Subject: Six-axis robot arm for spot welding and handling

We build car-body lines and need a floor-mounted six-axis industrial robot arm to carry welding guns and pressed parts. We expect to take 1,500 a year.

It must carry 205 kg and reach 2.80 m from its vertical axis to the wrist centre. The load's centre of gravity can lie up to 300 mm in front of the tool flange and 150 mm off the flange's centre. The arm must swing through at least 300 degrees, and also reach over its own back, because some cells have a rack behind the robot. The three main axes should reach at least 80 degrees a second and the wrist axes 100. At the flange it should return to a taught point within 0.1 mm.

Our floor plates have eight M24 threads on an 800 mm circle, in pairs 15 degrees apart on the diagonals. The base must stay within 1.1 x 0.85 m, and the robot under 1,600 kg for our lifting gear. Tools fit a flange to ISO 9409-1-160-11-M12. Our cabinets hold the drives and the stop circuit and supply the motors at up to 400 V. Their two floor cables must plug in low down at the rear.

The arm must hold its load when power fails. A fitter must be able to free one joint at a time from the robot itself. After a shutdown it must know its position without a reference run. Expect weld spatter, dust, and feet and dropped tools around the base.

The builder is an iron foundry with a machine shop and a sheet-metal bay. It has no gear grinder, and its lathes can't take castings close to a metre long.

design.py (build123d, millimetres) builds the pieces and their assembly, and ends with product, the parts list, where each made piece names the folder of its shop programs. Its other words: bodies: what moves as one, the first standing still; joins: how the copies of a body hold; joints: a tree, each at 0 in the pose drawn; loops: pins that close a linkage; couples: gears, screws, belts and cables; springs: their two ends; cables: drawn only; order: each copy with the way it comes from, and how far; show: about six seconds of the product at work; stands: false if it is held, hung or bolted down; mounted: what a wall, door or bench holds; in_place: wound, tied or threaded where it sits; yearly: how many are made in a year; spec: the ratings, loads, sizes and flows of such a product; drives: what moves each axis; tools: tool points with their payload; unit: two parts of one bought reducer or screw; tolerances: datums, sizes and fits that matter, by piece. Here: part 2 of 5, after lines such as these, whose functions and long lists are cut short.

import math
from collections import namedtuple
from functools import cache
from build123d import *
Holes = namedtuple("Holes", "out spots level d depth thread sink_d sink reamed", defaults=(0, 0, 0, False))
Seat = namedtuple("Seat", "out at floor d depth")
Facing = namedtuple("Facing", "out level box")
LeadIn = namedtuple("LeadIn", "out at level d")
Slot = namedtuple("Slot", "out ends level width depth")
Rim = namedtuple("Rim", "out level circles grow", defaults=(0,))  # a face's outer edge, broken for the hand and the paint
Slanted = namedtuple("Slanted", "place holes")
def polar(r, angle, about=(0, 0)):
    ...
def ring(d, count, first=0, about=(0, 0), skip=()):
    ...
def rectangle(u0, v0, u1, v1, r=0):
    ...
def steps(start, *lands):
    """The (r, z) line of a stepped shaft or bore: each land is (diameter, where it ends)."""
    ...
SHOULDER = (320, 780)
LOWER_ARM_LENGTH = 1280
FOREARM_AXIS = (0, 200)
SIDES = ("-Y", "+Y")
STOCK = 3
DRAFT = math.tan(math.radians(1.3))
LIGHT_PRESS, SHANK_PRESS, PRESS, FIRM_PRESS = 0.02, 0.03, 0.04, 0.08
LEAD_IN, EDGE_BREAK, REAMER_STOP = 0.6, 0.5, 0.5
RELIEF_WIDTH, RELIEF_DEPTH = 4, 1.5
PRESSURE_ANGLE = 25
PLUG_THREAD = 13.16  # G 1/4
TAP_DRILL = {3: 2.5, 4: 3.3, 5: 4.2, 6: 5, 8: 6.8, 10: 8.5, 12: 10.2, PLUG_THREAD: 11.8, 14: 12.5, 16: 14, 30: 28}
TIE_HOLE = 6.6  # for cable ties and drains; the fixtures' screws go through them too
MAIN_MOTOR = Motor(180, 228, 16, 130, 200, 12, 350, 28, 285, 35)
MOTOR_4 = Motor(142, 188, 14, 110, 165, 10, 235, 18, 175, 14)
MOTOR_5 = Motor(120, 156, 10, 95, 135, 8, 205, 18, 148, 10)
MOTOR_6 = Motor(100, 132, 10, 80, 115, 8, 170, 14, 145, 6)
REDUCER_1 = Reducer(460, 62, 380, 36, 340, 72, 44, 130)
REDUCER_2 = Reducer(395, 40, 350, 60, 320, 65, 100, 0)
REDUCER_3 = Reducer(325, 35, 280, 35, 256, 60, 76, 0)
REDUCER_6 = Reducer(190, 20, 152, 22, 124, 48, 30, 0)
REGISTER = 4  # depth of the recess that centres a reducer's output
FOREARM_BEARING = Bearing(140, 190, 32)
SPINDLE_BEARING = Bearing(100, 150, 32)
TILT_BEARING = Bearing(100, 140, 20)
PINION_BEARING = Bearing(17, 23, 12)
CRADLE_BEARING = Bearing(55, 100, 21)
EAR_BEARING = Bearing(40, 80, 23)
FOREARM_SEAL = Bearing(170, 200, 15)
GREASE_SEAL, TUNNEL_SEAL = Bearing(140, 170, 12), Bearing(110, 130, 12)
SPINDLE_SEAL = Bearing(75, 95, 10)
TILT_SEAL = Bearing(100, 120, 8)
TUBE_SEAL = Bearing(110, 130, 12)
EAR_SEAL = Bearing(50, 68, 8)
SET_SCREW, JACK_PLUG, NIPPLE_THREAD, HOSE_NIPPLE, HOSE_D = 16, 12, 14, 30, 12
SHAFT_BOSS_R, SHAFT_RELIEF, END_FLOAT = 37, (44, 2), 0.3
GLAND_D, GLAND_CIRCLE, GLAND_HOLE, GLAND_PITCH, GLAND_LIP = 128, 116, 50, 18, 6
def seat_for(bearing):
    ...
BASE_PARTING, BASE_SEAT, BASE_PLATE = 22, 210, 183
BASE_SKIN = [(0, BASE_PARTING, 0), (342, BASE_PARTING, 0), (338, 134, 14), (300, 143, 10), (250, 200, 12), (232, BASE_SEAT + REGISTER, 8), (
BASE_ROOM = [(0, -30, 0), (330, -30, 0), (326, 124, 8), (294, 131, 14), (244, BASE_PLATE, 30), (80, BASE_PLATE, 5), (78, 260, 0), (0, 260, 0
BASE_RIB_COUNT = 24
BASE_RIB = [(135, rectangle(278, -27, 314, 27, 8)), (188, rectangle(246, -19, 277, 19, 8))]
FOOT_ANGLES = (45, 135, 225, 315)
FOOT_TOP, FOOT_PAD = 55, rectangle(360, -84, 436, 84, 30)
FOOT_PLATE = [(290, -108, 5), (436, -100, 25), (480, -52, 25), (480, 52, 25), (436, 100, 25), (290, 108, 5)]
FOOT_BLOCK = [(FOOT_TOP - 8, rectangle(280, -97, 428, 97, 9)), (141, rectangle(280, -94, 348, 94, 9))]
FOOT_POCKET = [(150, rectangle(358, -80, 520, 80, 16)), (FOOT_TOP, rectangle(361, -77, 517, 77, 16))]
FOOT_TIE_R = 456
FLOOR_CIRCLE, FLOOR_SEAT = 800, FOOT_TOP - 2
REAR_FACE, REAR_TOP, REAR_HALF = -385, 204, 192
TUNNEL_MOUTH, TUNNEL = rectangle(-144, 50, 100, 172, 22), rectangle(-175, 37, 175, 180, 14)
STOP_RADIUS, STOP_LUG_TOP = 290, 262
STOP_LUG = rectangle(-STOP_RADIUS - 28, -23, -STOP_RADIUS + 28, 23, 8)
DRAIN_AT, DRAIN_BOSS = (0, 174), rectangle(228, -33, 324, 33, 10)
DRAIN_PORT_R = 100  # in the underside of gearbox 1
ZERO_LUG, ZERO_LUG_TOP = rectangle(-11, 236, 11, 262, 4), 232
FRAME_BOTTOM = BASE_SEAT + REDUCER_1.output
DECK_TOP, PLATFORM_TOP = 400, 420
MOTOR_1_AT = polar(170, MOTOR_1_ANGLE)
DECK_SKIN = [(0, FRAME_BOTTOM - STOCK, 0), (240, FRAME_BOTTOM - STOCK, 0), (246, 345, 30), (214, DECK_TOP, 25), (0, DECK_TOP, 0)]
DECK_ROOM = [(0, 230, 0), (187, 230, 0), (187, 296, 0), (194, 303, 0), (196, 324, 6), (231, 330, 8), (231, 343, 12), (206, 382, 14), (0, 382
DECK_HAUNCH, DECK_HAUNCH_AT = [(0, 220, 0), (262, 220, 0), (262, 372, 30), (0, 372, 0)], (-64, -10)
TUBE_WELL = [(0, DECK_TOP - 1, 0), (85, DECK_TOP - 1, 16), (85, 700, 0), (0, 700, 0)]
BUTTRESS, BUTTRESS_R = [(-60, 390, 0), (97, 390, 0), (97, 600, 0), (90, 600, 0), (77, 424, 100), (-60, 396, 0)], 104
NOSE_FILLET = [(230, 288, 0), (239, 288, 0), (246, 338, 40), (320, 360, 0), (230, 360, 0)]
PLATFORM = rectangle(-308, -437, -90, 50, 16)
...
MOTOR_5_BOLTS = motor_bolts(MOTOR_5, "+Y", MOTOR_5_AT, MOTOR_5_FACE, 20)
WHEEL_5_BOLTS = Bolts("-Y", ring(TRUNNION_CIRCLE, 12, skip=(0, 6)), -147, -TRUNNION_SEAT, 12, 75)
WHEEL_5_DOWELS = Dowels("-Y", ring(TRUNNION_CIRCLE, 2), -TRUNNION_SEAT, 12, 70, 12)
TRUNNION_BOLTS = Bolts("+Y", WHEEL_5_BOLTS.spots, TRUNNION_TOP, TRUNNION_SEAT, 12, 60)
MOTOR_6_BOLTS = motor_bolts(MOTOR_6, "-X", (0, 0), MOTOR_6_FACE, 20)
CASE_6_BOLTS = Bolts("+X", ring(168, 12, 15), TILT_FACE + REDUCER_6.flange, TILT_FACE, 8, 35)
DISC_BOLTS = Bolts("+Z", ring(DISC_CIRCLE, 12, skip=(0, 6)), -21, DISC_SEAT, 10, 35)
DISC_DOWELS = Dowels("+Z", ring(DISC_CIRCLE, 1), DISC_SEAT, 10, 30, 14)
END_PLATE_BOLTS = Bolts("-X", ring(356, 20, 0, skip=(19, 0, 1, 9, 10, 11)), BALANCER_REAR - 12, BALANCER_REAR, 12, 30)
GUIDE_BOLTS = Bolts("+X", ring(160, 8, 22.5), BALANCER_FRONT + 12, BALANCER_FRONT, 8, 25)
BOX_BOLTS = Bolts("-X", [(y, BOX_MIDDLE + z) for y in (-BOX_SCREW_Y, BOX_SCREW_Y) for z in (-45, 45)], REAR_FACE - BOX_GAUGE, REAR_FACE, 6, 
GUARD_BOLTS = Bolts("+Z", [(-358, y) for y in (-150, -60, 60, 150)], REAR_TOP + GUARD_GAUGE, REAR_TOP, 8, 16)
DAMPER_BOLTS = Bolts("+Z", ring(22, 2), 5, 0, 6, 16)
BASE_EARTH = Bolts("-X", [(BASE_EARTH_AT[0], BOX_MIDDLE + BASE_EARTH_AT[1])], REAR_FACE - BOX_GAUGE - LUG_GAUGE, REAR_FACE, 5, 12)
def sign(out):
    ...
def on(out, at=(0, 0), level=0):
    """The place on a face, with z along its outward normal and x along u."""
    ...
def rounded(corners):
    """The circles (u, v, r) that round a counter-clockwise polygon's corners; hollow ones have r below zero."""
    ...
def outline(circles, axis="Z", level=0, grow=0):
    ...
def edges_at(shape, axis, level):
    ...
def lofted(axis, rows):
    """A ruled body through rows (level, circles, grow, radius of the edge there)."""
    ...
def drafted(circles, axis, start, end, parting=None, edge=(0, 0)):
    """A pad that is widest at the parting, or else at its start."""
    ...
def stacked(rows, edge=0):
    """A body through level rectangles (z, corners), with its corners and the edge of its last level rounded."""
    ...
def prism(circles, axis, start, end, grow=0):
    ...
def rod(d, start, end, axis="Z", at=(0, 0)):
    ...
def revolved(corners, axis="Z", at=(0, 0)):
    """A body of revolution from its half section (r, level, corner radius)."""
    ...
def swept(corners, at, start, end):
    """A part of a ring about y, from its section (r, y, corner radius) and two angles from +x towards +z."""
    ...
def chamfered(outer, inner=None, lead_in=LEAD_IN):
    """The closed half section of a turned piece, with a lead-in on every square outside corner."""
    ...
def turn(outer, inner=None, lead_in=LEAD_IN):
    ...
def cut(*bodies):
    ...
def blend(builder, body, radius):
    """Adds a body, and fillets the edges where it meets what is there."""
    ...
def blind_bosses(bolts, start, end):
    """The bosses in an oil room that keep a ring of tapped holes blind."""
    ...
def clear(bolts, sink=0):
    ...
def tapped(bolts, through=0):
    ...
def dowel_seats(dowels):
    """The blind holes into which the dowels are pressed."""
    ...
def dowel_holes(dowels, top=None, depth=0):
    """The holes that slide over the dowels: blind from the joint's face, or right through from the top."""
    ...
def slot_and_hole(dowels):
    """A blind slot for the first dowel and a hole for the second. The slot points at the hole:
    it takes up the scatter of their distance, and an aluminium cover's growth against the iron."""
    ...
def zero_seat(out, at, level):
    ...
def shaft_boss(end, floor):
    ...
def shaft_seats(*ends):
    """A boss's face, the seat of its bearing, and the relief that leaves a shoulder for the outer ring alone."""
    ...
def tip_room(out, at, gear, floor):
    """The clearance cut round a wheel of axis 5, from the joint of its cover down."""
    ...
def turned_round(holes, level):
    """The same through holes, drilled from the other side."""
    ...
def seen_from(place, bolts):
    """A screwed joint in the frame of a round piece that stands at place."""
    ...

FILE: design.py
def drill_d(holes):
    return TAP_DRILL[holes.d] if holes.thread else round(holes.d) - (0.5 if holes.d > 13 else 0.2) if holes.reamed else holes.d


def hole_section(holes):
    r, sized = drill_d(holes) / 2, holes.depth - REAMER_STOP if holes.reamed else holes.thread
    line = [(0, -holes.depth - (0.6 * r if r <= 12.5 else 0)), (r, -holes.depth)]
    if sized:
        line += [(r, -sized), (holes.d / 2, -sized)][sized == holes.depth:]
    if holes.sink:
        return [*line, (holes.d / 2, 0), (holes.sink_d / 2, 0), (holes.sink_d / 2, holes.sink), (0, holes.sink)]
    return [*line, (holes.d / 2, 1), (0, 1)]


def cutters(feature):
    """What a machined feature takes away."""
    if isinstance(feature, Holes):
        hole = revolved(hole_section(feature))
        return [on(feature.out, at, feature.level) * hole for at in feature.spots]
    if isinstance(feature, Slanted):
        return [feature.place * hole for hole in cutters(feature.holes)]
    if isinstance(feature, Seat):
        return [rod(feature.d, feature.floor, feature.floor + sign(feature.out) * feature.depth, feature.out, feature.at)]
    if isinstance(feature, LeadIn):
        return [on(feature.out, feature.at, feature.level) * revolved([(0, -2), (feature.d / 2 - 1, -2), (feature.d / 2 + 1.5, 0.5), (0, 0.5)])]
    if isinstance(feature, Facing):
        return [prism(rectangle(*feature.box), feature.out[1], feature.level, feature.level + sign(feature.out) * 2 * STOCK)]
    if isinstance(feature, Rim):
        rows = [(feature.level + sign(feature.out) * up, feature.circles, feature.grow - EDGE_BREAK - up, 0) for up in (-2, 1)]
        return [prism(feature.circles, feature.out[1], rows[0][0], rows[1][0], feature.grow + 2) - lofted(feature.out[1], rows)]
    if isinstance(feature, Slot):
        return [prism([(*at, feature.width / 2) for at in feature.ends], feature.out[1], feature.level - sign(feature.out) * feature.depth, feature.level + sign(feature.out))]
    ends = [(0, feature.middle + side * (feature.length - feature.width) / 2, feature.width / 2) for side in (-1, 1)]
    return [prism(ends, "X", key_floor(feature), key_floor(feature) + feature.height)]


def machine(*features):
    cut(*(cutter for feature in features for cutter in cutters(feature)))


def bore(out, at, mouth, d, depth):
    """A seat sunk into a face, with its lead-in."""
    return Seat(out, at, mouth - sign(out) * depth, d, depth + 0.5), LeadIn(out, at, mouth, d)


def key_floor(key):
    return key.shaft_d / 2 - {5: 3, 6: 3.5, 7: 4, 8: 5, 14: 9}[key.height]


def keyway_top(key):
    return key_floor(key) + key.height + 0.3


def tip_d(gear):
    return gear.module * (gear.teeth + 2 + 2 * gear.shift)


def cut_teeth(gear):
    """Involute gaps round a blank; a tooth stands on +x."""
    pitch_r, pressure = gear.module * gear.teeth / 2, math.radians(PRESSURE_ANGLE)
    base_r, root_r, top_r = pitch_r * math.cos(pressure), tip_d(gear) / 2 - 2.25 * gear.module, tip_d(gear) / 2 + 0.1 * gear.module
    involute = lambda r: math.tan(math.acos(min(base_r / r, 1))) - math.acos(min(base_r / r, 1))
    tooth = gear.module * (math.pi / 2 + 2 * gear.shift * math.tan(pressure)) - gear.backlash
    half = lambda r: math.degrees(tooth / 2 / pitch_r + involute(pitch_r) - involute(r))
    step, foot_r = 360 / gear.teeth, max(base_r, root_r)
    radii = [foot_r + (top_r - foot_r) * share for share in (0, 0.1, 0.3, 0.6, 1)]
    with BuildSketch() as gap:
        with BuildLine():
            for angle in (half, lambda r: step - half(r)):
                Spline([polar(r, angle(r)) for r in radii])
                if foot_r > root_r:
                    Line(polar(root_r, angle(foot_r)), polar(foot_r, angle(foot_r)))
            Line(polar(root_r, half(foot_r)), polar(root_r, step - half(foot_r)))
            ThreePointArc(polar(top_r, half(top_r)), polar(top_r, step / 2), polar(top_r, step - half(top_r)))
        make_face()
    one = Solid.extrude(gap.sketch.face(), (0, 0, gear.end - gear.start))
    cut(*(Pos(0, 0, gear.start) * Rot(0, 0, k * step) * one for k in range(gear.teeth)))


def fold(sheet, leaf=None, place=Location()):
    """Adds a leaf of sheet metal, and the bends and leaves that hang on it."""
    leaf, t = leaf or sheet.leaf, sheet.thickness
    add(place * Solid.extrude(Face(outline(leaf.circles), [outline(hole) for hole in leaf.holes]), (0, 0, t)))
    for bend in leaf.folds:
        root, side = place * Pos(*bend.at) * Rot(0, 0, bend.heading), math.copysign(1, bend.angle)
        centre = t + sheet.radius if side > 0 else -sheet.radius
        section = Face(outline(rectangle(-bend.width / 2, 0, bend.width / 2, t), "X"))
        add(root * Solid.revolve(section, abs(bend.angle), Axis((0, 0, centre), (0, -side, 0))))
        fold(sheet, bend.leaf, place * beyond(sheet, bend))


def beyond(sheet, bend):
    """The frame of the leaf behind a bend."""
    centre = sheet.thickness + sheet.radius if bend.angle > 0 else -sheet.radius
    return Pos(*bend.at) * Rot(0, 0, bend.heading) * Pos(0, 0, centre) * Rot(0, -bend.angle, 0) * Pos(0, 0, -centre)


# ================================================================ base
BASE_TIES = Holes("+Z", [polar(FOOT_TIE_R, a + side) for a in FOOT_ANGLES for side in (-5, 5)], FOOT_TOP, TIE_HOLE, FOOT_TOP - BASE_PARTING + 1)
BASE_PADS = [Facing("-Z", 0, (-420, y - 150, 420, y + 150)) for y in (-280, 280)]
BASE_BELOW = [clear(CARRIER_1_BOLTS, 6), Holes("-Z", [(DRAIN_PORT_R, 0)], BASE_PLATE, 25, BASE_SEAT + REGISTER - BASE_PLATE + 1)]
BASE_ABOVE = [*bore("+Z", (0, 0), BASE_SEAT + REGISTER, REDUCER_1.output_d, REGISTER), Facing("+Z", REAR_TOP, (REAR_FACE - 5, -REAR_HALF - 5, -330, REAR_HALF + 5)),
              Facing("+Z", STOP_LUG_TOP, (-STOP_RADIUS - 35, -30, -STOP_RADIUS + 35, 30)), tapped(GUARD_BOLTS)]
DRAIN_HOLE = Holes("+X", [DRAIN_AT], 323.5, 16, 92, 16)
FLOOR_HOLES = clear(FLOOR_BOLTS._replace(seat=FLOOR_SEAT), 6)
BASE_JIG = [DRAIN_HOLE, Holes("+Z", [polar(FLOOR_CIRCLE / 2 + 10, a) for a in FOOT_ANGLES], FOOT_TOP, 16, FOOT_TOP + 1), tapped(BOX_BOLTS), tapped(BASE_EARTH),
            Holes("-Y", [(-373, 88), (-373, 145)], 2 - REAR_HALF, 6, 11, 9), zero_seat("+Y", (0, ZERO_LUG_TOP - 12), 261)]


@cache
def base_body():
    with BuildPart() as foot:
        add(drafted(rounded(FOOT_PLATE), "Z", BASE_PARTING, FOOT_TOP, edge=(0, 3)))
        add(stacked(FOOT_BLOCK, 5))
        cut(stacked(FOOT_POCKET, 3))
        add(drafted(rounded(FOOT_PAD), "Z", BASE_PARTING, -STOCK))
    with BuildPart() as body:
        add(revolved(BASE_SKIN))
        with PolarLocations(0, BASE_RIB_COUNT, 180 / BASE_RIB_COUNT):
            add(stacked(BASE_RIB))
        with PolarLocations(0, 4, FOOT_ANGLES[0]):
            add(foot.part)
        rear = rounded(rectangle(REAR_FACE - 30, -REAR_HALF, -200, REAR_HALF, 12))
        add(drafted(rear, "Z", BASE_PARTING, REAR_TOP - 8, edge=(0, 6)))
        add(drafted(rounded(rectangle(REAR_FACE - 30, -175, -338, 175, 12)), "Z", REAR_TOP - 12, REAR_TOP + STOCK))
        cut(prism(rectangle(REAR_FACE - 40, -REAR_HALF - 2, REAR_FACE, REAR_HALF + 2), "Z", 0, 220))
        add(drafted(rounded(DRAIN_BOSS), "Z", 128, DRAIN_AT[1] + 30, edge=(0, 7)))
        add([drafted(rounded(STOP_LUG), "Z", REAR_TOP - 14, STOP_LUG_TOP + STOCK), drafted(rounded(ZERO_LUG), "Z", 184, ZERO_LUG_TOP, edge=(0, 2))])
    return body.part


@cache
def base_core():
    return revolved(BASE_ROOM) + prism(rounded(TUNNEL), "X", REAR_FACE + 20, -150) + prism(rounded(TUNNEL_MOUTH), "X", REAR_FACE - 50, REAR_FACE + 30)


def make_base():
    with BuildPart() as base:
        add(base_body())
        cut(base_core())
        machine(BASE_TIES, *BASE_PADS, *BASE_BELOW, *BASE_ABOVE, FLOOR_HOLES, *BASE_JIG)
    return base.part


# ================================================================ frame
FRAME_TIES = [Holes("+Z", [(-290, -400), (-130, -400), (-290, 20)], PLATFORM_TOP + STOCK, TIE_HOLE, 56), Holes("+Z", [(218, -136), (262, -110)], 418, TIE_HOLE, 64),
              Holes("-Z", [(-145, -228)], CORBEL[0][0], TIE_HOLE, 22)]
FRAME_BELOW = [Facing("-Z", FRAME_BOTTOM, (-250, -250, 250, 250)), Rim("-Z", FRAME_BOTTOM, [(0, 0, DECK_SKIN[1][0])], 0.3), *bore("-Z", (0, 0), FRAME_BOTTOM, REDUCER_1.spigot_d, 22), tapped(CASE_1_BOLTS),
               Seat("-Z", (STOP_RADIUS, 0), NOSE_BOTTOM, 70, 24), *bore("-Z", (STOP_RADIUS, 0), NOSE_BOTTOM, STOP_PIN_D, STOP_PIN_SEAT)]
STOP_PIN_LOCK = Holes("+X", [(0, 378)], 333, 8, 22, 22)
FRAME_ABOVE = [Facing("+Z", PLATFORM_TOP, (-315, -445, -85, 55)), Rim("+Z", PLATFORM_TOP, rounded(PLATFORM), -0.7), tapped(CRADLE_BOLTS), dowel_seats(CRADLE_DOWELS)]
DECK_PLUG = Holes("+Z", [(-55, -120)], DECK_TOP - 2, PLUG_THREAD, 29, 19, 22, 4)
FRAME_DECK = [Seat("+Z", MOTOR_1_AT, MOTOR_1_BOLTS.face, MAIN_MOTOR.corner + 26, 8), *bore("+Z", MOTOR_1_AT, MOTOR_1_BOLTS.face, MAIN_MOTOR.pilot, 26), tapped(MOTOR_1_BOLTS),
              Seat("+Z", (0, 0), TUBE_BOLTS.face, 135, 8), *bore("+Z", (0, 0), TUBE_BOLTS.face, TUBE_SEAL.bore, 29), tapped(TUBE_BOLTS),
              Seat("+Z", (FRAME_BRACKET_AT[0], FRAME_BRACKET_AT[1] + 24), FRAME_BRACKET_BOLTS.face, 84, 6), tapped(FRAME_BRACKET_BOLTS), DECK_PLUG]
FRAME_NEAR = [Seat("-Y", SHOULDER, CHEEK_FACE, REDUCER_2.flange_d + 4, 8), *bore("-Y", SHOULDER, CHEEK_FACE, REDUCER_2.spigot_d, 38), tapped(CASE_2_BOLTS)]
FRAME_JIG = [*(Holes("+Z", [(x, DAMPER_Y)], z, DAMPER_STUD, 16, 13) for x, z in DAMPER_SEATS), STOP_PIN_LOCK, zero_seat("+Y", (0, 296), 241.5), zero_seat("+Z", (SHOULDER[0], -30), 992.5)]
FRAME_PLUGS = Holes("+Y", ring(300, 2, 90, SHOULDER), CHEEK_BACK + 6, PLUG_THREAD, 19, 19, 22, 4)
FRAME_FAR = [Seat("+Y", SHOULDER, MOTOR_2_FACE, MAIN_MOTOR.corner + 4, 6), *bore("+Y", SHOULDER, MOTOR_2_FACE, MAIN_MOTOR.pilot, 32), tapped(MOTOR_2_BOLTS), FRAME_PLUGS]


@cache
def frame_body():
    with BuildPart() as cheek:
        add(drafted(rounded(CHEEK), "Y", CHEEK_FACE - STOCK, CHEEK_BACK, 0, (3, 3)))
        add(prism(rounded(BUTTRESS), "Y", -2 * BUTTRESS_R, CHEEK_FACE + 10) & rod(2 * BUTTRESS_R, 380, 700))
        add(revolved(NOSE_FILLET) & prism(rectangle(0, CHEEK_FACE + 1, 330, CHEEK_BACK - 4), "Z", FRAME_BOTTOM, 370))
        cut(revolved(TUBE_WELL), rod(MAIN_MOTOR.corner + 30, DECK_TOP - 10, 900, "Z", MOTOR_1_AT), rod(300, -60, 110, "Y", SHOULDER))
    with BuildPart() as body:
        add(revolved(DECK_SKIN))
        add(revolved([(0, 318, 0), (122, 318, 25), (126, DECK_TOP + 4, 6), (0, DECK_TOP + 4, 0)], "Z", MOTOR_1_AT))
        add([stacked(CORBEL), drafted(rounded(PLATFORM), "Z", 388, PLATFORM_TOP + STOCK, edge=(4, 0))])
        add(cheek.part)
        add(revolved(BARREL, "Y", SHOULDER))
        add([drafted([(*at, 16)], "Y", 66, CHEEK_BACK + 8) for at in BARREL_PADS])
        add(prism(rounded(FRAME_RIB), "Y", -270, -20) & prism(rounded(FRAME_RIB_PLAN), "Z", 270, 670))
        add(revolved([(0, NOSE_BOTTOM - STOCK, 0), (32, NOSE_BOTTOM - STOCK, 0), (34, 400, 0), (0, 400, 0)], "Z", (STOP_RADIUS, 0)))
        add(drafted([(*at, 17) for at in FRAME_BRACKET_BOLTS.spots], "Z", DECK_TOP - 10, FRAME_BRACKET_BOLTS.face + STOCK))
        add([prism(rounded(post), "Y", DAMPER_Y - DAMPER_D / 2 - 1, -10) for post in DAMPER_POSTS])
    return body.part


@cache
def frame_cores():
    gear_room = (revolved(DECK_ROOM) & revolved(DECK_HAUNCH, "Z", DECK_HAUNCH_AT)) + rod(TUBE_SEAL.bore - 2 * STOCK, 350, 450)
    gear_room += revolved([(0, 333, 0), (108, 333, 14), (110, 380, 8), (62, 380, 0), (62, 450, 0), (0, 450, 0)], "Z", MOTOR_1_AT)
    window = drafted(rounded(WINDOW), "Y", CHEEK_FACE - 4, CHEEK_BACK - 16, edge=(0, 6))
    recess = drafted(rounded(CHEEK_RECESS), "Y", CHEEK_FACE - 4, CHEEK_BACK - 16, edge=(0, 2))
    pocket = (stacked(CORBEL_ROOM) & prism(rounded(PLATFORM_POCKET), "Z", 300, 460)) - revolved(DECK_SKIN)
    gear_room -= blind_bosses(MOTOR_1_BOLTS, 384, 371)
    return [gear_room, revolved(BARREL_ROOM, "Y", SHOULDER), window, recess, pocket, drafted(rounded(CHEEK_POCKET), "Y", CHEEK_BACK + 4, CHEEK_FACE + 14, edge=(0, 3))]


def make_frame():
    with BuildPart() as frame:
        add(frame_body())
        cut(*frame_cores())
        machine(*FRAME_TIES, *FRAME_BELOW, *FRAME_ABOVE, *FRAME_DECK, *FRAME_NEAR, *FRAME_FAR, *FRAME_JIG)
    return frame.part


# ================================================================ cradle
def cradle_side(out):
    level = lambda y: BALANCER_Y + sign(out) * y
    return [*bore(out, PIVOT, level(CRADLE_OUTSIDE), CRADLE_BEARING.d, CRADLE_OUTSIDE - CRADLE_BEARING_AT + CRADLE_FLOAT)]


CRADLE_TIES = [Holes(out, CRADLE_BOSSES, BALANCER_Y + sign(out) * (CRADLE_OUTSIDE + 5), 8, 60, 16) for out in ("-Y", "+Y")]
CRADLE_DRAINS = Holes("-Z", [(x, BALANCER_Y + y) for x in (-280, -120) for y in (-30, 30)], PLATFORM_TOP + 2, TIE_HOLE, 22)
CRADLE_FEET = [Facing("-Z", PLATFORM_TOP, (-320, BALANCER_Y + y - 80, -85, BALANCER_Y + y + 80)) for y in (-170, 170)]
CRADLE_HOLES = clear(CRADLE_BOLTS, 40)
CRADLE_PINS = slot_and_hole(CRADLE_DOWELS)


@cache
def cradle_body():
    with BuildPart() as body:
        add(prism(CRADLE, "Y", BALANCER_Y - CRADLE_OUTSIDE, BALANCER_Y + CRADLE_OUTSIDE))
        fillet([e for side in (-1, 1) for e in edges_at(body.part, "Y", BALANCER_Y + side * CRADLE_OUTSIDE)], 5)
        for side in (-1, 1):
            root, top = (BALANCER_Y + side * y for y in (CRADLE_OUTSIDE - 2, CRADLE_OUTSIDE + 5))
            add([drafted([(*at, 13)], "Y", root, top, edge=(0, 2)) for at in CRADLE_BOSSES])
            add(drafted([(*at, 6) for at in CRADLE_BOSSES[2:]], "Y", root, top - side * 2))
    return body.part


@cache
def cradle_cores():
    trough = [(-CRADLE_INSIDE, 462, 45), (0, 436, 300), (CRADLE_INSIDE, 462, 45), (CRADLE_INSIDE, 740, 0), (-CRADLE_INSIDE, 740, 0)]
    bores = rod(CRADLE_BEARING.d - 10, BALANCER_Y - 280, BALANCER_Y + 280, "Y", PIVOT)
    between_feet = prism(rounded(rectangle(BALANCER_Y - 100, PLATFORM_TOP - 30, BALANCER_Y + 100, PLATFORM_TOP + 2, 4)), "X", -330, -70)
    return [prism(rounded([(BALANCER_Y + y, z, r) for y, z, r in trough]), "X", -450, -60) + bores, between_feet]


def make_cradle():
    with BuildPart() as cradle:
        add(cradle_body())
        cut(*cradle_cores())
        machine(*CRADLE_TIES, CRADLE_DRAINS, *CRADLE_FEET, CRADLE_HOLES, *CRADLE_PINS, *cradle_side("-Y"), *cradle_side("+Y"))
    return cradle.part


# ================================================================ balancer housing and ear
def trunnion_boss(out):
    return [Facing(out, sign(out) * TRUNNION_FACE, (-60, -60, 60, 60)), *bore(out, (0, 0), sign(out) * TRUNNION_FACE, PIVOT_PIN_D, TRUNNION_FACE - PIVOT_PIN_FLOOR)]


LIFTING_HOLE = Holes("+Z", [(100, 0)], 190, 12, 22, 18)
MOUTH_DEPTH = 8
BALANCER_ENDS = [*(Facing(out, level, (-200, -200, 200, 200)) for out, level in (("-X", BALANCER_REAR), ("+X", BALANCER_FRONT))),
                 *bore("-X", (0, 0), BALANCER_REAR, BALANCER_MOUTH, MOUTH_DEPTH), *bore("+X", (0, 0), BALANCER_FRONT, GUIDE_D, BALANCER_FRONT - SPRING_SEAT + 1)]
PIVOT_LOCKS = Holes("+Z", [(0, -182), (0, 182)], 50, 8, 29, 29)
BALANCER_JIG = [tapped(END_PLATE_BOLTS), tapped(GUIDE_BOLTS, BALANCER_FRONT - SPRING_SEAT - 2 * SPRING_STEP), LIFTING_HOLE, PIVOT_LOCKS]


@cache
def balancer_body():
    with BuildPart() as body:
        add(revolved(BALANCER_SKIN, "X"))
        for side in (-1, 1):
            flat = [(side * (BALANCER_FLATS - 4), -side * 150, 0), (side * 220, 0, 0), (side * (BALANCER_FLATS - 4), side * 150, 0), (side * BALANCER_FLATS, 0, 0)]
            cut(prism(flat, "X", BALANCER_REAR - 2 * STOCK, -90))
            add(lofted("Y", [(side * 150, [(0, 0, 58)], 0, 0), (side * (TRUNNION_FACE + STOCK), [(0, 0, 46)], 0, 0)]))
        add([drafted(rounded(rectangle(start, -half, end, half, 4)), "Z", -5, 5, 0, (2, 2)) for start, end, half in ((-112, 350, 172), (BALANCER_REAR + 4, -114, BALANCER_FLATS + 3))])
        blend(body, lofted("Z", [(160, LIFTING_BOSS, 0, 0), (LIFTING_HOLE.level, LIFTING_BOSS, -6, 4)]), 6)
    return body.part


@cache
def balancer_core():
    bore_r, neck_r = BALANCER_BORE / 2, GUIDE_D / 2 - STOCK
    seats = steps(SPRING_SEAT - 14, *((spring.d + 4, SPRING_SEAT + n * SPRING_STEP) for n, spring in enumerate(NEST)), (2 * neck_r, 470))
    return revolved([(0, -230), (bore_r, -230), (bore_r, 350, 10), *seats, (0, 470)], "X")


def make_balancer_housing():
    with BuildPart() as housing:
        add(balancer_body())
        cut(balancer_core())
        machine(*BALANCER_ENDS, *trunnion_boss("-Y"), *trunnion_boss("+Y"), *BALANCER_JIG)
    return housing.part


EAR_STUD = steps(-EAR_NECK - 38, (ROD_THREAD, -EAR_NECK))
EAR_NEAR = [Facing("-Y", -EAR_HALF, (-60, -60, 60, 60)), Seat("-Y", (0, 0), EAR_HALF + 4, EAR_SEAL.d, 2 * EAR_HALF + 5), *bore("-Y", (0, 0), -EAR_HALF, seat_for(EAR_BEARING), EAR_HALF + EAR_BEARING.width / 2)]
EAR_FAR = [Facing("+Y", EAR_HALF, (-60, -60, 60, 60))]


@cache
def ear_body():
    with BuildPart() as body:
        add(drafted([(0, 0, EAR_R)], "Y", -EAR_HALF - 2, EAR_HALF + 2, 0))
        add(rod(2 * EAR_NECK_R, -EAR_NECK, -40, "X"))
    return body.part


def make_rod_ear():
    with BuildPart() as ear:
        add(ear_body())
        add(revolved([(0, EAR_STUD[0][1]), *chamfered(EAR_STUD, lead_in=1.5)[:2], EAR_STUD[1], (0, -EAR_NECK)], "X"))
        cut(thread_relief(ROD_THREAD, -EAR_NECK, "X"))
        machine(*EAR_FAR, *EAR_NEAR)
    return ear.part


def thread_relief(d, shoulder, axis="Z"):
    """The groove in which a thread ends, below a shoulder."""
    return revolved(rectangle(d / 2 - RELIEF_DEPTH, shoulder - RELIEF_WIDTH, d / 2 + 1, shoulder), axis)


# ================================================================ lower arm
def boss_top(spots):
    return ARM_CREST - 6 if spots[0][1] > 200 else ARM_CREST + 18


# The fixture's screws go through the hubs' floors; these hold the oil of gearboxes 2 and 3, so sealed set screws shut the holes
ARM_TIES = [Holes("+Y", ring(circle, 3, 90, at), face - 6, 8, HUB_FLOOR, HUB_FLOOR) for circle, at, face in ((120, (0, 0), SHOULDER_FACE), (90, ELBOW, ELBOW_FACE))]
ARM_INNER = [*bore("+Y", (0, 0), SHOULDER_FACE + REGISTER, REDUCER_2.output_d, REGISTER), *bore("+Y", ELBOW, ELBOW_FACE + REGISTER, REDUCER_3.output_d, REGISTER)]
ARM_FORK = [Seat("-Y", EAR_AT, FORK_NEAR, 70, 12), *bore("-Y", EAR_AT, FORK_NEAR, EAR_SEAL.bore, BALANCER_Y - FORK_GAP - FORK_NEAR + 1)]

ARM_EYE = [Seat("+Y", EAR_AT, BALANCER_Y + FORK_GAP - 6, EAR_BEARING.bore + LIGHT_PRESS - PRESS, 68), Seat("-Y", EAR_AT, BALANCER_Y + EAR_BEARING.width / 2 + EAR_SPACER[0][1][1] + 0.1, EAR_SEAL.bore, 3)]
BUMPER_HOLE = Holes("+X", [BUMPER_AT], BUMPER_SEAT, 10, 17, 14)
ARM_HOLES = [clear(SHOULDER_BOLTS, 8), clear(ELBOW_BOLTS, 8)]
EAR_LOCK = Holes("-X", [(-240, EAR_AT[1])], EAR_AT[0] - FORK_R, 8, 23, 23)
ELBOW_DAMPERS = [Pos(0, 0, LOWER_ARM_LENGTH) * Rot(0, -angle, 0) * on(out, ELBOW_DAMPER_AT, -sign(out) * ELBOW_DAMPER[2]) for angle, out in zip(ELBOW_STOPS, ("+Z", "-Z"))]
ARM_JIG = [*(Holes("-Y", spots, boss_top(spots), 8, 13, 10) for spots in ARM_BOSSES), BUMPER_HOLE, EAR_LOCK, *(Slanted(place, tapped(DAMPER_BOLTS)) for place in ELBOW_DAMPERS),
           zero_seat("+Z", (0, -100), STOP_PAD_RADIUS + STOP_PAD_R - 1), zero_seat("-X", (ARM_PARTING, LOWER_ARM_LENGTH), -ARM[2][2])]
STRAP_HOLES = clear(STRAP_BOLTS, 20)._replace(sink_d=22)


def arm_shell(wall):
    """The arm's skin, or with a wall its room: upright sides, two long bevels and a flat crest that slopes to both hubs."""
    crest = [(x + CREST_SHIFT, z, r) for x, z, r in ARM]
    lean = lambda y: -wall - DRAFT * abs(y - ARM_PARTING)
    rows = [(-130, ARM, lean(-130), 0), (ARM_PARTING, ARM, -wall, 0), (ARM_EAVES + wall / 2, ARM, lean(ARM_EAVES), 30 - wall), (ARM_CREST + wall, crest, -ARM_BEVEL - wall / 3, 24 - wall)]
    side = [(y + (wall if y < ARM_PARTING else -wall), z, r) for y, z, r in ARM_SIDE]
    return lofted("Y", rows) & prism(rounded(side), "X", -300, 300)


@cache
def arm_body():
    with BuildPart() as body:
        add(arm_shell(0))
        cut(prism(rounded(ARM_DISH), "Y", ARM_CREST, ARM_EAVES + 4) - arm_shell(2.5))
        add(drafted([(0, 0, SHOULDER_HUB_R)], "Y", -228, SHOULDER_FACE + REGISTER, ARM_PARTING, (3, 2)))
        add(drafted([(*ELBOW, 142)], "Y", -190, ELBOW_FACE + REGISTER, edge=(0, 3)))
        add(drafted([(*EAR_AT, FORK_R), (*polar(140, CRANK_ANGLE), 66)], "Y", FORK_NEAR - STOCK, FORK_FAR, ARM_PARTING, (6, 6)))
        add(drafted([(*polar(STOP_PAD_RADIUS, angle), STOP_PAD_R) for angle in STOP_PAD_ANGLES], "Y", -152, DAMPER_Y + DAMPER_D / 2, edge=(0, 4)))
        add(swept(STOP_RIB, ELBOW, *sorted(ELBOW_STOPS)) - [place * rod(100, 0, 40) for place in ELBOW_DAMPERS])
        for spots in ARM_BOSSES:
            add(lofted("Y", [(boss_top(spots) + 32, [(*at, 17) for at in spots], 0, 0), (boss_top(spots), [(*at, 12) for at in spots], 0, 2)]))
        add(revolved([(0, 190, 0), (27, 190, 0), (25, BUMPER_SEAT, 0), (0, BUMPER_SEAT, 0)], "X", BUMPER_AT))
        for at, face, r in (((0, 0), SHOULDER_FACE, 112), (ELBOW, ELBOW_FACE, 66)):
            cut(revolved([(0, face - 6, 0), (r - 6, face - 6, 5), (r + 2, face + 10, 0), (0, face + 10, 0)], "Y", at))
    return body.part


@cache
def arm_cores():
    recess = lambda at, face, r: revolved([(0, -400, 0), (r, -400, 0), (r, face - HUB_FLOOR - 2, 3), (0, face - HUB_FLOOR - 2, 0)], "Y", at)
    with BuildPart() as room:
        add(arm_shell(ARM_WALL) & prism(rectangle(-300, 70, 300, LOWER_ARM_LENGTH - 95), "Y", -400, -100))
        cut(revolved(ELBOW_BULKHEAD, "Y", ELBOW) - prism(rounded(BULKHEAD_WINDOW), "Z", 0, LOWER_ARM_LENGTH))
        add([recess((0, 0), SHOULDER_FACE, SHOULDER_RECESS), recess(ELBOW, ELBOW_FACE, ELBOW_RECESS)])
        cut(revolved([(0, -420, 0), (FORK_R - 2, -420, 0), (FORK_R - 2, -262, 4), (EAR_R + 17, -240, 8), (EAR_R + 17, -120, 0), (0, -120, 0)], "Y", EAR_AT))
        cut(*(drafted([(*at, 16)], "Y", ARM_CREST, STRAP_SEAT) for at in STRAP_BOLTS.spots))
    with BuildPart() as fork_slot:
        sweep_of_rod = [(*polar(r, CRANK_ANGLE + a), 0) for r, a in ((193, 45), (162, 0), (213, -40), (330, -30), (330, 30))]
        add(prism(sweep_of_rod, "Y", BALANCER_Y - FORK_GAP, BALANCER_Y + FORK_GAP))
        add(rod(2 * EAR_R + 8, BALANCER_Y - FORK_GAP, BALANCER_Y + FORK_GAP, "Y", EAR_AT))
        cut(rod(EAR_SEAL.bore - 1, BALANCER_Y + FORK_GAP - 5, BALANCER_Y + FORK_GAP, "Y", EAR_AT))
    return [room.part, fork_slot.part]


def make_lower_arm():
    with BuildPart() as arm:
        add(arm_body())
        cut(*arm_cores())
        machine(*ARM_TIES, *ARM_INNER, *ARM_EYE, *ARM_FORK, *ARM_HOLES, STRAP_HOLES, *ARM_JIG)
    return arm.part


# ================================================================ arm housing and its gear cover
HOUSING_LUGS = [(70, 16), (130, 372), (318, 160)]
REAR_SHOULDER = GEARS_4_ZERO + SPINDLE_BEARING.width
HOUSING_TIES = [Holes("+X", HOUSING_LUGS, -170, TIE_HOLE, 20), Holes("-Y", [(212, 32), (180, 0)], -88, TIE_HOLE, 60),
                *(Holes(out, [(-78, RAIL_TOP - 11), (94, RAIL_TOP - 11)], sign(out) * 44, TIE_HOLE, 46) for out in SIDES)]
HOUSING_REAR = [Facing("-X", CASE_SPLIT, (-180, 0, 345, 385)), *bore("-X", FOREARM_AXIS, GEARS_4_ZERO, seat_for(SPINDLE_BEARING), SPINDLE_BEARING.width),
                *bore("-X", FOREARM_AXIS, REAR_SHOULDER, TUNNEL_SEAL.d, TUNNEL_SEAL_AT + TUNNEL_SEAL.width - REAR_SHOULDER),
                *shaft_seats(HOUSING_END), Seat("-X", IDLER_4_AT, ANVIL_BORE_AT + ANVIL_BORE_DEPTH, ANVIL_BORE, ANVIL_BORE_DEPTH), tapped(COVER_4_BOLTS), dowel_seats(COVER_4_DOWELS)]
HOUSING_NOSE = [Facing("+X", HOUSING_FRONT, (-120, 80, 120, 320)), Seat("+X", FOREARM_AXIS, FRONT_BEARING_AT, seat_for(FOREARM_BEARING), HOUSING_FRONT - FRONT_BEARING_AT),
                *bore("+X", FOREARM_AXIS, HOUSING_FRONT, FOREARM_SEAL.d, FOREARM_SEAL.width), *bore("+X", FOREARM_AXIS, FRONT_BEARING_AT, GREASE_SEAL.d, FRONT_BEARING_AT - GREASE_SEAL_AT + GREASE_SEAL.width),
                Seat("+X", MOTOR_4_AT, CASE_FRONT, MOTOR_4.corner + 3, 40), *bore("+X", MOTOR_4_AT, CASE_FRONT, MOTOR_4.pilot, 15), tapped(MOTOR_4_BOLTS)]
HOUSING_NEAR = [Seat("-Y", (0, 0), HUB_FACE, REDUCER_3.flange_d + 15, 40), *bore("-Y", (0, 0), HUB_FACE, REDUCER_3.spigot_d, REDUCER_3.spigot + 2), tapped(CASE_3_BOLTS),
                Facing("-Y", BRACKET_PAD_Y, (145, 228, 230, 304)), tapped(ELBOW_BRACKET_BOLTS)]
HOUSING_FAR = [Seat("+Y", (0, 0), MOTOR_3_FACE, MAIN_MOTOR.corner + 4, 60), *bore("+Y", (0, 0), MOTOR_3_FACE, MAIN_MOTOR.pilot, 20), tapped(MOTOR_3_BOLTS),
               Facing("+Y", SPLITTER_PAD_Y, (135, SPLITTER_AT[1] - 25, 238, SPLITTER_AT[1] + 25)), tapped(SPLITTER_BOLTS)]
HOUSING_PLUGS = Holes("+Y", ring(208, 4, skip=(0,)), MOTOR_3_FACE, PLUG_THREAD, 24, 24)  # fill, level and drain of gearbox 3
HOUSING_JIG = [zero_seat("-X", (-85, 0), -168.5), zero_seat("+Z", (215, 0), FOREARM_AXIS[1] + 119)]


@cache
def housing_body():
    with BuildPart() as body:
        add(revolved(HOUSING_TUBE, "X", FOREARM_AXIS))
        add(revolved(HOUSING_HUB, "Y"))
        add(lofted("X", [(CASE_SPLIT - STOCK, GEAR_CASE, 0, 0), (-188, GEAR_CASE, -1, 40), (CASE_FRONT + STOCK, CASE_SHOULDER, -8, 12)]))
        add(swept(STRIKER, (0, 0), *STRIKER_ANGLES))
        add(drafted(rounded(HOUSING_WEB), "Y", -30, -88, edge=(5, 5)))
        blend(body, drafted(rounded(RAIL), "Z", 290, RAIL_TOP, edge=(0, 4)), 4)
        add(drafted(rounded(BRACKET_PAD), "Y", -50, BRACKET_PAD_Y - STOCK))
        add(drafted([(*at, 14) for at in SPLITTER_BOLTS.spots], "Y", 100, SPLITTER_PAD_Y + STOCK))
        add(Pos(0, *FOREARM_AXIS) * Rot(CASE_BOSS_ANGLE - 90, 0, 0) * drafted(rounded(CASE_BOSS), "Z", 150, 176, edge=(0, 2)))
        cut(*(rod(20, CASE_SPLIT - 2 * STOCK, FLUTE_END, "X", polar(GEAR_CASE[0][2] + 6, angle, FOREARM_AXIS)) for angle in COVER_4_ANGLES[:-1]))
        add([drafted([(*at, 20)], "X", -188, -170, edge=(3, 3)) for at in HOUSING_LUGS])
    return body.part


@cache
def housing_cores():
    with BuildPart() as gear_room:
        add(lofted("X", [(CASE_SPLIT - 50, GEAR_CASE, -CASE_RIM, 0), (-222, GEAR_CASE, -CASE_RIM, 0), (-205, GEAR_CASE, -12, 0), (CASE_FLOOR, CASE_SHOULDER, -17, 6)]))
        boss = [(*FOREARM_AXIS, SPINDLE_BEARING.d / 2 + 13)]
        cut(lofted("X", [(CASE_FLOOR + 1, boss, 6, 0), (GEARS_4_ZERO, boss, 0, 0)]), shaft_boss(HOUSING_END, CASE_FLOOR + 1))
        add(revolved(HOUSING_TUNNEL, "X", FOREARM_AXIS) - revolved(HUB_WALL, "Y") - rod(120, -130, -76, "Y", (187, 270)) - rod(110, -130, -88, "Y", polar(ELBOW_DAMPER_AT[0], sum(STRIKER_ANGLES) / 2)))
        add(rod(MOTOR_4.pilot - 2 * STOCK, CASE_FLOOR - 5, -90, "X", MOTOR_4_AT))
        cut(*blind_bosses(MOTOR_4_BOLTS, CASE_FLOOR + 1, -164))
    return [gear_room.part, revolved(HUB_ROOM, "Y") - blind_bosses(MOTOR_3_BOLTS, 34, 20)]


def make_arm_housing():
    with BuildPart() as housing:
        add(housing_body())
        cut(*housing_cores())
        machine(*HOUSING_TIES, *HOUSING_REAR, *HOUSING_NOSE, *HOUSING_NEAR, *HOUSING_FAR, HOUSING_PLUGS, *HOUSING_JIG)
    return housing.part


COVER_4_PLUGS = Holes("-X", [(130, 300), (215, 150), (70, 80)], COVER_REAR + 2, PLUG_THREAD, 15, 15, 22, 4)  # fill, level and drain
COVER_4_INSIDE = [Facing("+X", CASE_SPLIT, (-180, 0, 345, 385)), Rim("+X", CASE_SPLIT, GEAR_CASE), *shaft_seats(COVER_4_END), turned_round(clear(COVER_4_BOLTS), CASE_SPLIT),
                  Holes("+X", [MOTOR_4_AT], CASE_SPLIT, PINION_BEARING.d - SHANK_PRESS, PINION_BEARING.width + 3, reamed=True), *slot_and_hole(COVER_4_DOWELS)]
COVER_4_OUTSIDE = [Seat("-X", FOREARM_AXIS, REAR_GLAND_BOLTS.face, GLAND_D + 2, 4), *bore("-X", FOREARM_AXIS, REAR_GLAND_BOLTS.face, SPINDLE_SEAL.d, SPINDLE_SEAL.width), tapped(REAR_GLAND_BOLTS),
                   *(Seat("-X", at, COVER_4_BOLTS.seat, 28, 30) for at in COVER_4_SPOTS), COVER_4_PLUGS]


@cache
def gear_case_cover_body():
    return lofted("X", [(CASE_SPLIT + 2, GEAR_CASE, 0, 0), (COVER_REAR + 10, GEAR_CASE, -2, 6), (COVER_REAR, GEAR_CASE, -30, 20)])


@cache
def gear_case_cover_core():
    with BuildPart() as hollow:
        add(lofted("X", [(CASE_SPLIT + 30, GEAR_CASE, -27, 0), (COVER_REAR + 12, GEAR_CASE, -36, 8)]))
        for at, r, top in ((FOREARM_AXIS, GLAND_D / 2, COVER_REAR + 20), (IDLER_4_AT, SHAFT_BOSS_R, CASE_SPLIT + 12), (MOTOR_4_AT, 19, CASE_SPLIT + 12)):
            cut(lofted("X", [(COVER_REAR, [(*at, r)], 5, 0), (top, [(*at, r)], 0, 0)]))
        add(drafted([(*FOREARM_AXIS, 43)], "X", CASE_SPLIT, COVER_REAR - 20))
    return hollow.part


def make_gear_case_cover():
    with BuildPart() as cover:
        add(gear_case_cover_body())
        cut(gear_case_cover_core())
        machine(*COVER_4_INSIDE, *COVER_4_OUTSIDE)
    return cover.part


# ================================================================ forearm: tube and spindle are two pieces, for the lathe's length
FOREARM_HATCH = [Facing("-Y", HATCH_FACE, (290, -62, 490, 62)), Rim("-Y", HATCH_FACE, HATCH, 2.3), tapped(HATCH_BOLTS), Holes("-Y", [(554, 0)], -90, 8, 13, 10)]
FOREARM_JIG = [tapped(SPINDLE_BOLTS), turned_round(clear(WRIST_BOLTS), WRIST_JOINT), tapped(FRONT_GLAND_BOLTS), zero_seat("+Z", (272, 0), FOREARM_WAIST[0][0])]
FOREARM_PILOT = bore("-X", (0, 0), SPINDLE_JOINT, 90, 8)


@cache
def forearm_body():
    with BuildPart() as body:
        add(revolved(chamfered(FOREARM_REAR + FOREARM_WAIST + FOREARM_FRONT), "X"))
        add(lofted("Y", [(-55, HATCH, 5, 0), (HATCH_FACE - STOCK, HATCH, 2, 0)]))
        blend(body, lofted("Y", [(-75, FOREARM_BOSS, 3, 0), (-90, FOREARM_BOSS, 0, 2)]), 3)
    return body.part


@cache
def forearm_core():
    lugs = [prism([(*at, 7), (*root, 11)], "X", WRIST_JOINT - 14, FRONT_GLAND_BOLTS.face + STOCK) for at, root in zip(FRONT_GLAND_BOLTS.spots, ring(144, 4, 45))]
    return revolved(FOREARM_ROOM, "X") + prism(HATCH_WINDOW, "Y", -130, -30) - lugs


def make_forearm():
    with BuildPart() as forearm:
        add(forearm_body())
        cut(forearm_core())
        machine(*FOREARM_PILOT, *FOREARM_HATCH, *FOREARM_JIG)
    return forearm.part


SPINDLE_HOLES = turned_round(clear(seen_from(on("+X"), SPINDLE_BOLTS)), SPINDLE_JOINT)


def make_forearm_spindle():
    with BuildPart() as spindle:
        turn(SPINDLE, steps(SPINDLE_END, (SPINDLE_BORE, SPINDLE[-1][1])))
        add(revolved(SPINDLE_FILLET))
        cut(thread_relief(NUT_THREAD, SPINDLE[3][1]))
        machine(SPINDLE_KEY, SPINDLE_HOLES)
    return spindle.part


# ================================================================ wrist
def tilt_bearing_seat(out):
    return [*bore(out, (0, 0), sign(out) * SHIM_AT, seat_for(TILT_BEARING), TILT_BEARING.width), *bore(out, (0, 0), sign(out) * TILT_BEARING_AT, TILT_SEAL.d, TILT_BEARING_AT - SEAL_BOSS + 1)]


WRIST_DRAINS = Holes("-Y", mirrored([(-172, 84), (-62, 96)]), GEAR_FLOOR, 8, 14, 14)
WRIST_TIES = turned_round(WRIST_DRAINS, -GEAR_FLOOR)
WRIST_NEAR = [Facing("-Y", -WRIST_HALF, (-480, -145, 135, 145)), tip_room("-Y", (0, 0), WHEEL_5, -SHIM_AT), *tilt_bearing_seat("-Y"), *shaft_seats(*WRIST_ENDS),
              Seat("-Y", MOTOR_5_AT, MOTOR_5_FACE + 4, MOTOR_5.pilot, 30), tapped(COVER_5_BOLTS), dowel_seats(COVER_5_DOWELS)]
MOTOR_5_SEAT = [Seat("+Y", MOTOR_5_AT, MOTOR_5_FACE, MOTOR_5.corner + 2, 6), LeadIn("+Y", MOTOR_5_AT, MOTOR_5_FACE, MOTOR_5.pilot)]
WRIST_JIG = [tapped(MOTOR_5_BOLTS), zero_seat("+Z", (0, 145), WRIST[0][2])]
WRIST_FAR = [Facing("+Y", WRIST_HALF, (-480, -145, 135, 145)), *tilt_bearing_seat("+Y"), tapped(CABLE_COVER_BOLTS)]
WRIST_FLANGE = [Facing("-X", WRIST_REAR, (-120, -120, 120, 120)), *bore("-X", (0, 0), WRIST_REAR, 160, 7), tapped(WRIST_BOLTS)]


@cache
def wrist_body():
    with BuildPart() as body:
        add(lofted("Y", [(-WRIST_HALF - STOCK, WRIST, 0, 0), (0, WRIST, 3.5, 0), (WRIST_HALF + STOCK, WRIST, 0, 0)]))
        blend(body, revolved(WRIST_NECK, "X"), 30)
    return body.part


@cache
def wrist_cores():
    with BuildPart() as room:
        for side in (-1, 1):
            add(lofted("Y", [(side * 200, WRIST, -WRIST_RIM, 0), (side * 134, WRIST, -WRIST_RIM, 0), (side * 126, WRIST, -12, 0), (-side * GEAR_FLOOR, WRIST, -12, 4)]))
            cut(lofted("Y", [(side * FORK_HALF, [(0, 0, 82)], 0, 0), (side * SHIM_AT - STOCK * (side < 0), [(0, 0, 79)], 0, 0)]))
        cut(*(shaft_boss(end, GEAR_FLOOR + 1) for end in WRIST_ENDS))
        add(revolved(WRIST_ROOM, "X") - prism(rectangle(-430, -120, -200, 120), "Y", -120, MOTOR_5_FACE + STOCK))
        add(prism(rounded(rectangle(MOTOR_5_AT[0] - 100, -65, MOTOR_5_AT[0] + 80, 65, 20)), "Y", MOTOR_5_FACE + STOCK, 120))
        add(prism(rounded(rectangle(-FORK_ROOT, -FORK_HALF, 180, FORK_HALF, 12)), "Z", -170, 170))
        cut(drafted(rounded(WEDGE), "Y", -FORK_HALF - 1, WEDGE_TOP, edge=(0, 2)))
        fillet(room.edges(Select.NEW), 5)
        cut(*(lofted("Y", [(side * (FORK_HALF + 1), [(0, 0, 78)], 0, 0), (side * SEAL_BOSS, [(0, 0, 70)], 0, 0)]) for side in (-1, 1)), *blind_bosses(MOTOR_5_BOLTS, GEAR_FLOOR + 1, -119))
        add([rod(MOTOR_5.pilot - 2 * STOCK, -130, -80, "Y", MOTOR_5_AT), rod(TILT_SEAL.d - 2 * STOCK, -140, 140, "Y")])
    return [room.part]


def make_wrist_housing():
    with BuildPart() as wrist:
        add(wrist_body())
        cut(*wrist_cores())
        machine(WRIST_DRAINS, WRIST_TIES, *WRIST_NEAR, *MOTOR_5_SEAT, *WRIST_JIG, *WRIST_FAR, *WRIST_FLANGE)
    return wrist.part


COVER_5_PLUGS = [Holes("-Y", [(-222, 42)], COVER_CREST + 2, PLUG_THREAD, 21, 21, 22, 4), Holes("-Y", [(-60, -96)], COVER_CREST + 15, PLUG_THREAD, 16, 16, 22, 12)]
COVER_5_INSIDE = [Facing("+Y", -WRIST_HALF, (-480, -145, 135, 145)), Rim("+Y", -WRIST_HALF, WRIST), *(tip_room("+Y", at, wheel, GEARS_5_ZERO - wheel.end - TIP_ROOM) for at, wheel in (((0, 0), WHEEL_5), (SHAFT_5B_AT, WHEEL_5B))),
                  *shaft_seats(*COVER_5_ENDS), *slot_and_hole(COVER_5_DOWELS)]
COVER_5_OUTSIDE = [clear(COVER_5_BOLTS, 25), *COVER_5_PLUGS, Holes("-Y", [(-110, 42), (-110, -42), (-181, -5), (-309, -11)], COVER_CREST, 6, 10, 8)]


@cache
def wrist_gear_cover_body():
    with BuildPart() as body:
        add(lofted("Y", [(2 - WRIST_HALF, WRIST, 0, 0), (COVER_EAVES, WRIST, -1.5, 6), (COVER_CREST, COVER_CROWN, 0, 10)]))
        cut(*(lofted("Y", [(COVER_CREST - 2, [dish], 4, 0), (COVER_CREST + 3, [dish], 0, 0)]) for dish in ((-12, 0, 58), (-398, 0, 22), (*SHAFT_5A_AT, 28))))
        cut(lofted("Y", [(COVER_CREST - 1, COVER_DIMPLE, 1, 0), (COVER_CREST + 1, COVER_DIMPLE, 0, 0)]))
        add(lofted("Y", [(COVER_CREST + 4, [(*SHAFT_5A_AT, 22)], 3, 0), (COVER_CREST, [(*SHAFT_5A_AT, 22)], 0, 0)]))  # level with the crest, on which the cover lies for milling
    return body.part


@cache
def wrist_gear_cover_core():
    with BuildPart() as hollow:
        add(lofted("Y", [(30 - WRIST_HALF, WRIST, 4 - WRIST_RIM, 0), (COVER_FLOOR, WRIST, -WRIST_RIM - 2, 6)]))
        add([drafted([pocket], "Y", COVER_FLOOR + 1, COVER_CREST + 10, edge=(0, 4)) for pocket in ((-14, 0, 60), (-376, 0, 46))])
        cut(drafted([(*COVER_5_PLUGS[1].spots[0], 14)], "Y", COVER_FLOOR - 1, COVER_FLOOR + 8), *(shaft_boss(end, COVER_FLOOR - 1) for end in COVER_5_ENDS))
    return hollow.part


def make_wrist_gear_cover():
    with BuildPart() as cover:
        add(wrist_gear_cover_body())
        cut(wrist_gear_cover_core())
        machine(*COVER_5_INSIDE, *COVER_5_OUTSIDE)
    return cover.part


CABLE_COVER_INSIDE = [Facing("-Y", WRIST_HALF, (-480, -145, 135, 145))]
CABLE_COVER_OUTSIDE = [clear(CABLE_COVER_BOLTS, 20)]


@cache
def wrist_cable_cover_body():
    return lofted("Y", [(WRIST_HALF - 2, WRIST, 0, 0), (WRIST_HALF + 10, WRIST, -1, 4), (CABLE_COVER_CREST, WRIST, -40, 20)])


@cache
def wrist_cable_cover_core():
    return lofted("Y", [(WRIST_HALF - 30, WRIST, -22, 0), (WRIST_HALF + 9, WRIST, -WRIST_RIM, 4), (CABLE_COVER_CREST - 6, WRIST, -42, 12)])


def make_wrist_cable_cover():
    with BuildPart() as cover:
        add(wrist_cable_cover_body())
        cut(wrist_cable_cover_core())
        machine(*CABLE_COVER_INSIDE, *CABLE_COVER_OUTSIDE)
    return cover.part


def tilt_side(bolts):
    return [*bore(bolts.out, (0, 0), sign(bolts.out) * (TRUNNION_SEAT + REGISTER), TRUNNION_PILOT, REGISTER), tapped(bolts, TRUNNION_SEAT - TILT_INSIDE)]


TILT_FRONT = [Facing("+X", TILT_FACE, (-100, -100, 100, 100)), *bore("+X", (0, 0), TILT_FACE, REDUCER_6.spigot_d, REDUCER_6.spigot + 2), Seat("+X", (0, 0), MOTOR_6_FACE - 4, MOTOR_6.pilot, 29),
              tapped(CASE_6_BOLTS)]
TILT_NEAR, TILT_FAR = [*tilt_side(WHEEL_5_BOLTS), dowel_seats(WHEEL_5_DOWELS)], tilt_side(TRUNNION_BOLTS)
TILT_PLUGS = [Holes(out, [(80, 0)], sign(out) * 93, PLUG_THREAD, 24, 24, 22, 4) for out in ("+Z", "-Z")]
WRIST_DAMPERS = [on(out, WRIST_DAMPER_AT, sign(out) * (TILT_EAR_R + DRAFT * WRIST_DAMPER_AT[1])) * Rot(sign(out) * math.degrees(math.atan(DRAFT)), 0, 0) for out in ("+Z", "-Z")]
TILT_JIG = [tapped(MOTOR_6_BOLTS), *(Slanted(place, tapped(DAMPER_BOLTS)) for place in WRIST_DAMPERS), zero_seat("+Z", (0, 81), 62.5), zero_seat("+Z", (103, 0), 92)]
MOTOR_6_SEAT = [Seat("-X", (0, 0), MOTOR_6_FACE, MOTOR_6.corner + 2, 6), LeadIn("-X", (0, 0), MOTOR_6_FACE, MOTOR_6.pilot)]

@cache
def tilt_body():
    with BuildPart() as body:
        add(revolved([(0, 30, 0), (80, 30, 10), (92, 60, 30), (92, TILT_FACE + STOCK, 0), (0, TILT_FACE + STOCK, 0)], "X"))
        add(drafted(TILT_EARS, "Y", -TRUNNION_SEAT - REGISTER, TRUNNION_SEAT + REGISTER, 0, (4, 4)))
        add([drafted([(*plug.spots[0], 14)], "Z", sign(plug.out) * 85, plug.level + sign(plug.out) * 2, edge=(0, 2)) for plug in TILT_PLUGS])
    return body.part


@cache
def tilt_core():
    with BuildPart() as core:
        add(prism(rounded(rectangle(-110, -TILT_INSIDE, MOTOR_6_FACE - STOCK, TILT_INSIDE, 3)), "Z", -120, 120))
        add(revolved([(0, 40, 0), (37, 40, 0), (37, TILT_FLOOR, 0), (73, TILT_FLOOR, 4), (73, 160, 0), (0, 160, 0)], "X"))
        add(rod(TRUNNION_BORE, -130, 130, "Y"))
        add(lofted("Y", [(TILT_INSIDE - 1, [(-24, 0, 11)], 0, 0), (TRUNNION_SEAT - 2, [(-10, 0, 11)], 0, 0)]))  # for the bend of motor 6's cable
    return core.part


def make_tilt_housing():
    with BuildPart() as housing:
        add(tilt_body())
        cut(tilt_core())
        machine(*TILT_FRONT, *MOTOR_6_SEAT, *TILT_PLUGS, *TILT_JIG, *TILT_NEAR, *TILT_FAR)
    return housing.part


# ================================================================ turned pieces
def make_stop_pin():
    with BuildPart() as pin:
        turn(STOP_PIN)
    return pin.part


TUBE_HOLES = clear(seen_from(on("+Z", level=TUBE_BOLTS.face), TUBE_BOLTS))


def make_protection_tube():
    with BuildPart() as tube:
        turn(*PROTECTION_TUBE)
        cut(o_ring_groove(TUBE_SEAL.bore, TUBE_GROOVE))
        machine(TUBE_HOLES)
    return tube.part


END_PLATE_HOLES = clear(seen_from(on("+X", level=BALANCER_REAR), END_PLATE_BOLTS))
END_PLATE_FLATS = BALANCER_FLATS - 1
END_PLATE_RIMS = [Rim(out, level, rounded(rectangle(-END_PLATE_FLATS, -200, END_PLATE_FLATS, 200, 100))) for out, level in (("+Z", 0), ("-Z", END_PLATE[0][0][1]))]
JACK_HOLES = Holes("-Z", ring(240, 4, 45), END_PLATE[0][0][1], JACK_PLUG, 16, 16)  # four screws here push the piston and take the springs off the pins


def make_end_plate():
    with BuildPart() as plate:
        turn(*END_PLATE)
        Box(2 * END_PLATE_FLATS, 500, 100, mode=Mode.INTERSECT)
        machine(*END_PLATE_RIMS, END_PLATE_HOLES, JACK_HOLES)
    return plate.part


GUIDE_HOLES = clear(seen_from(on("+X", level=BALANCER_FRONT), GUIDE_BOLTS))


def make_rod_guide():
    with BuildPart() as guide:
        turn(*GUIDE)
        machine(GUIDE_HOLES)
    return guide.part


PISTON_HOLES = Holes("-Z", ring(90, 4), PISTON[0][0][1], 12, 45)  # they vent the springs' room and take the pin spanner


def make_piston():
    with BuildPart() as piston:
        turn(*PISTON)
        machine(PISTON_HOLES)
    return piston.part


ROD_SOCKET = Holes("+Z", [(0, 0)], ROD_LENGTH, ROD_THREAD, 48, 42)


def make_piston_rod():
    with BuildPart() as piston_rod:
        turn(ROD, lead_in=1.5)
        cut(thread_relief(ROD_THREAD, 0))
        machine(ROD_SOCKET)
    return piston_rod.part


def coil(spring):
    with BuildPart() as fitted:
        with BuildSketch():
            Circle(spring.d / 2)
            Circle(spring.d / 2 - spring.wire, mode=Mode.SUBTRACT)
        extrude(amount=SPRING_LENGTH)
    return fitted.part


def make_outer_spring():
    return coil(OUTER_SPRING)


def make_middle_spring():
    return coil(MIDDLE_SPRING)


def make_inner_spring():
    return coil(INNER_SPRING)


# The grease comes out between bearing and seal; the nipple's thread takes the puller too
GREASE_WAY = [Holes("+Z", [(0, 0)], EAR_SHAFT[-1][1], NIPPLE_THREAD, 85, 22), Holes("+Y", [(0, 14)], EAR_SEAL.bore / 2, 2.5, 19)]


def make_ear_shaft():
    with BuildPart() as shaft:
        turn(EAR_SHAFT)
        machine(*GREASE_WAY)
    return shaft.part


def make_ear_spacer():
    with BuildPart() as spacer:
        turn(*EAR_SPACER)
    return spacer.part


def make_seal_sleeve():
    with BuildPart() as sleeve:
        turn(*SLEEVE, lead_in=1)
    return sleeve.part


def make_ear_cover():
    with BuildPart() as cover:
        turn(*EAR_COVER)
    return cover.part


PULLER_HOLE = Holes("+Z", [(0, 0)], PIVOT_PIN[-1][1], 16, 26, 22)


def make_pivot_pin():
    with BuildPart() as pin:
        turn(PIVOT_PIN)
        machine(PULLER_HOLE)
    return pin.part


TRUNNION_HOLES = [clear(seen_from(on("+Y"), TRUNNION_BOLTS)), dowel_holes(WHEEL_5_DOWELS._replace(out="+Z"), TRUNNION_TOP, TRUNNION_TOP - TRUNNION_SEAT)]


def make_trunnion():
    with BuildPart() as trunnion:
        turn(*TRUNNION)
        machine(*TRUNNION_HOLES)
    return trunnion.part


DISC_HOLES = [clear(DISC_BOLTS, 12), dowel_holes(DISC_DOWELS, -10, 30), Holes("+Z", ring(TOOL_CIRCLE, 12, 90, skip=(0,)), 0, 12, 23, 18), Holes("+Z", [polar(TOOL_CIRCLE / 2, 90)], 0, 12, 15, reamed=True)]
DISC_ZERO = zero_seat("+Y", (0, -22), TOOL_DISC[0][-1][0])


def make_tool_disc():
    with BuildPart() as disc:
        turn(*TOOL_DISC, lead_in=1)
        machine(*DISC_HOLES, DISC_ZERO)
    return disc.part


# ================================================================ gears of axes 4 and 5
# The flanks are ground after hardening, to ISO 1328 grade 5. That takes a gear grinder, which the shop has not: each route names the work,
# and its hob step gives the finished tooth
FLANK_STOCK, GEAR_GRADE = 0.1, 5
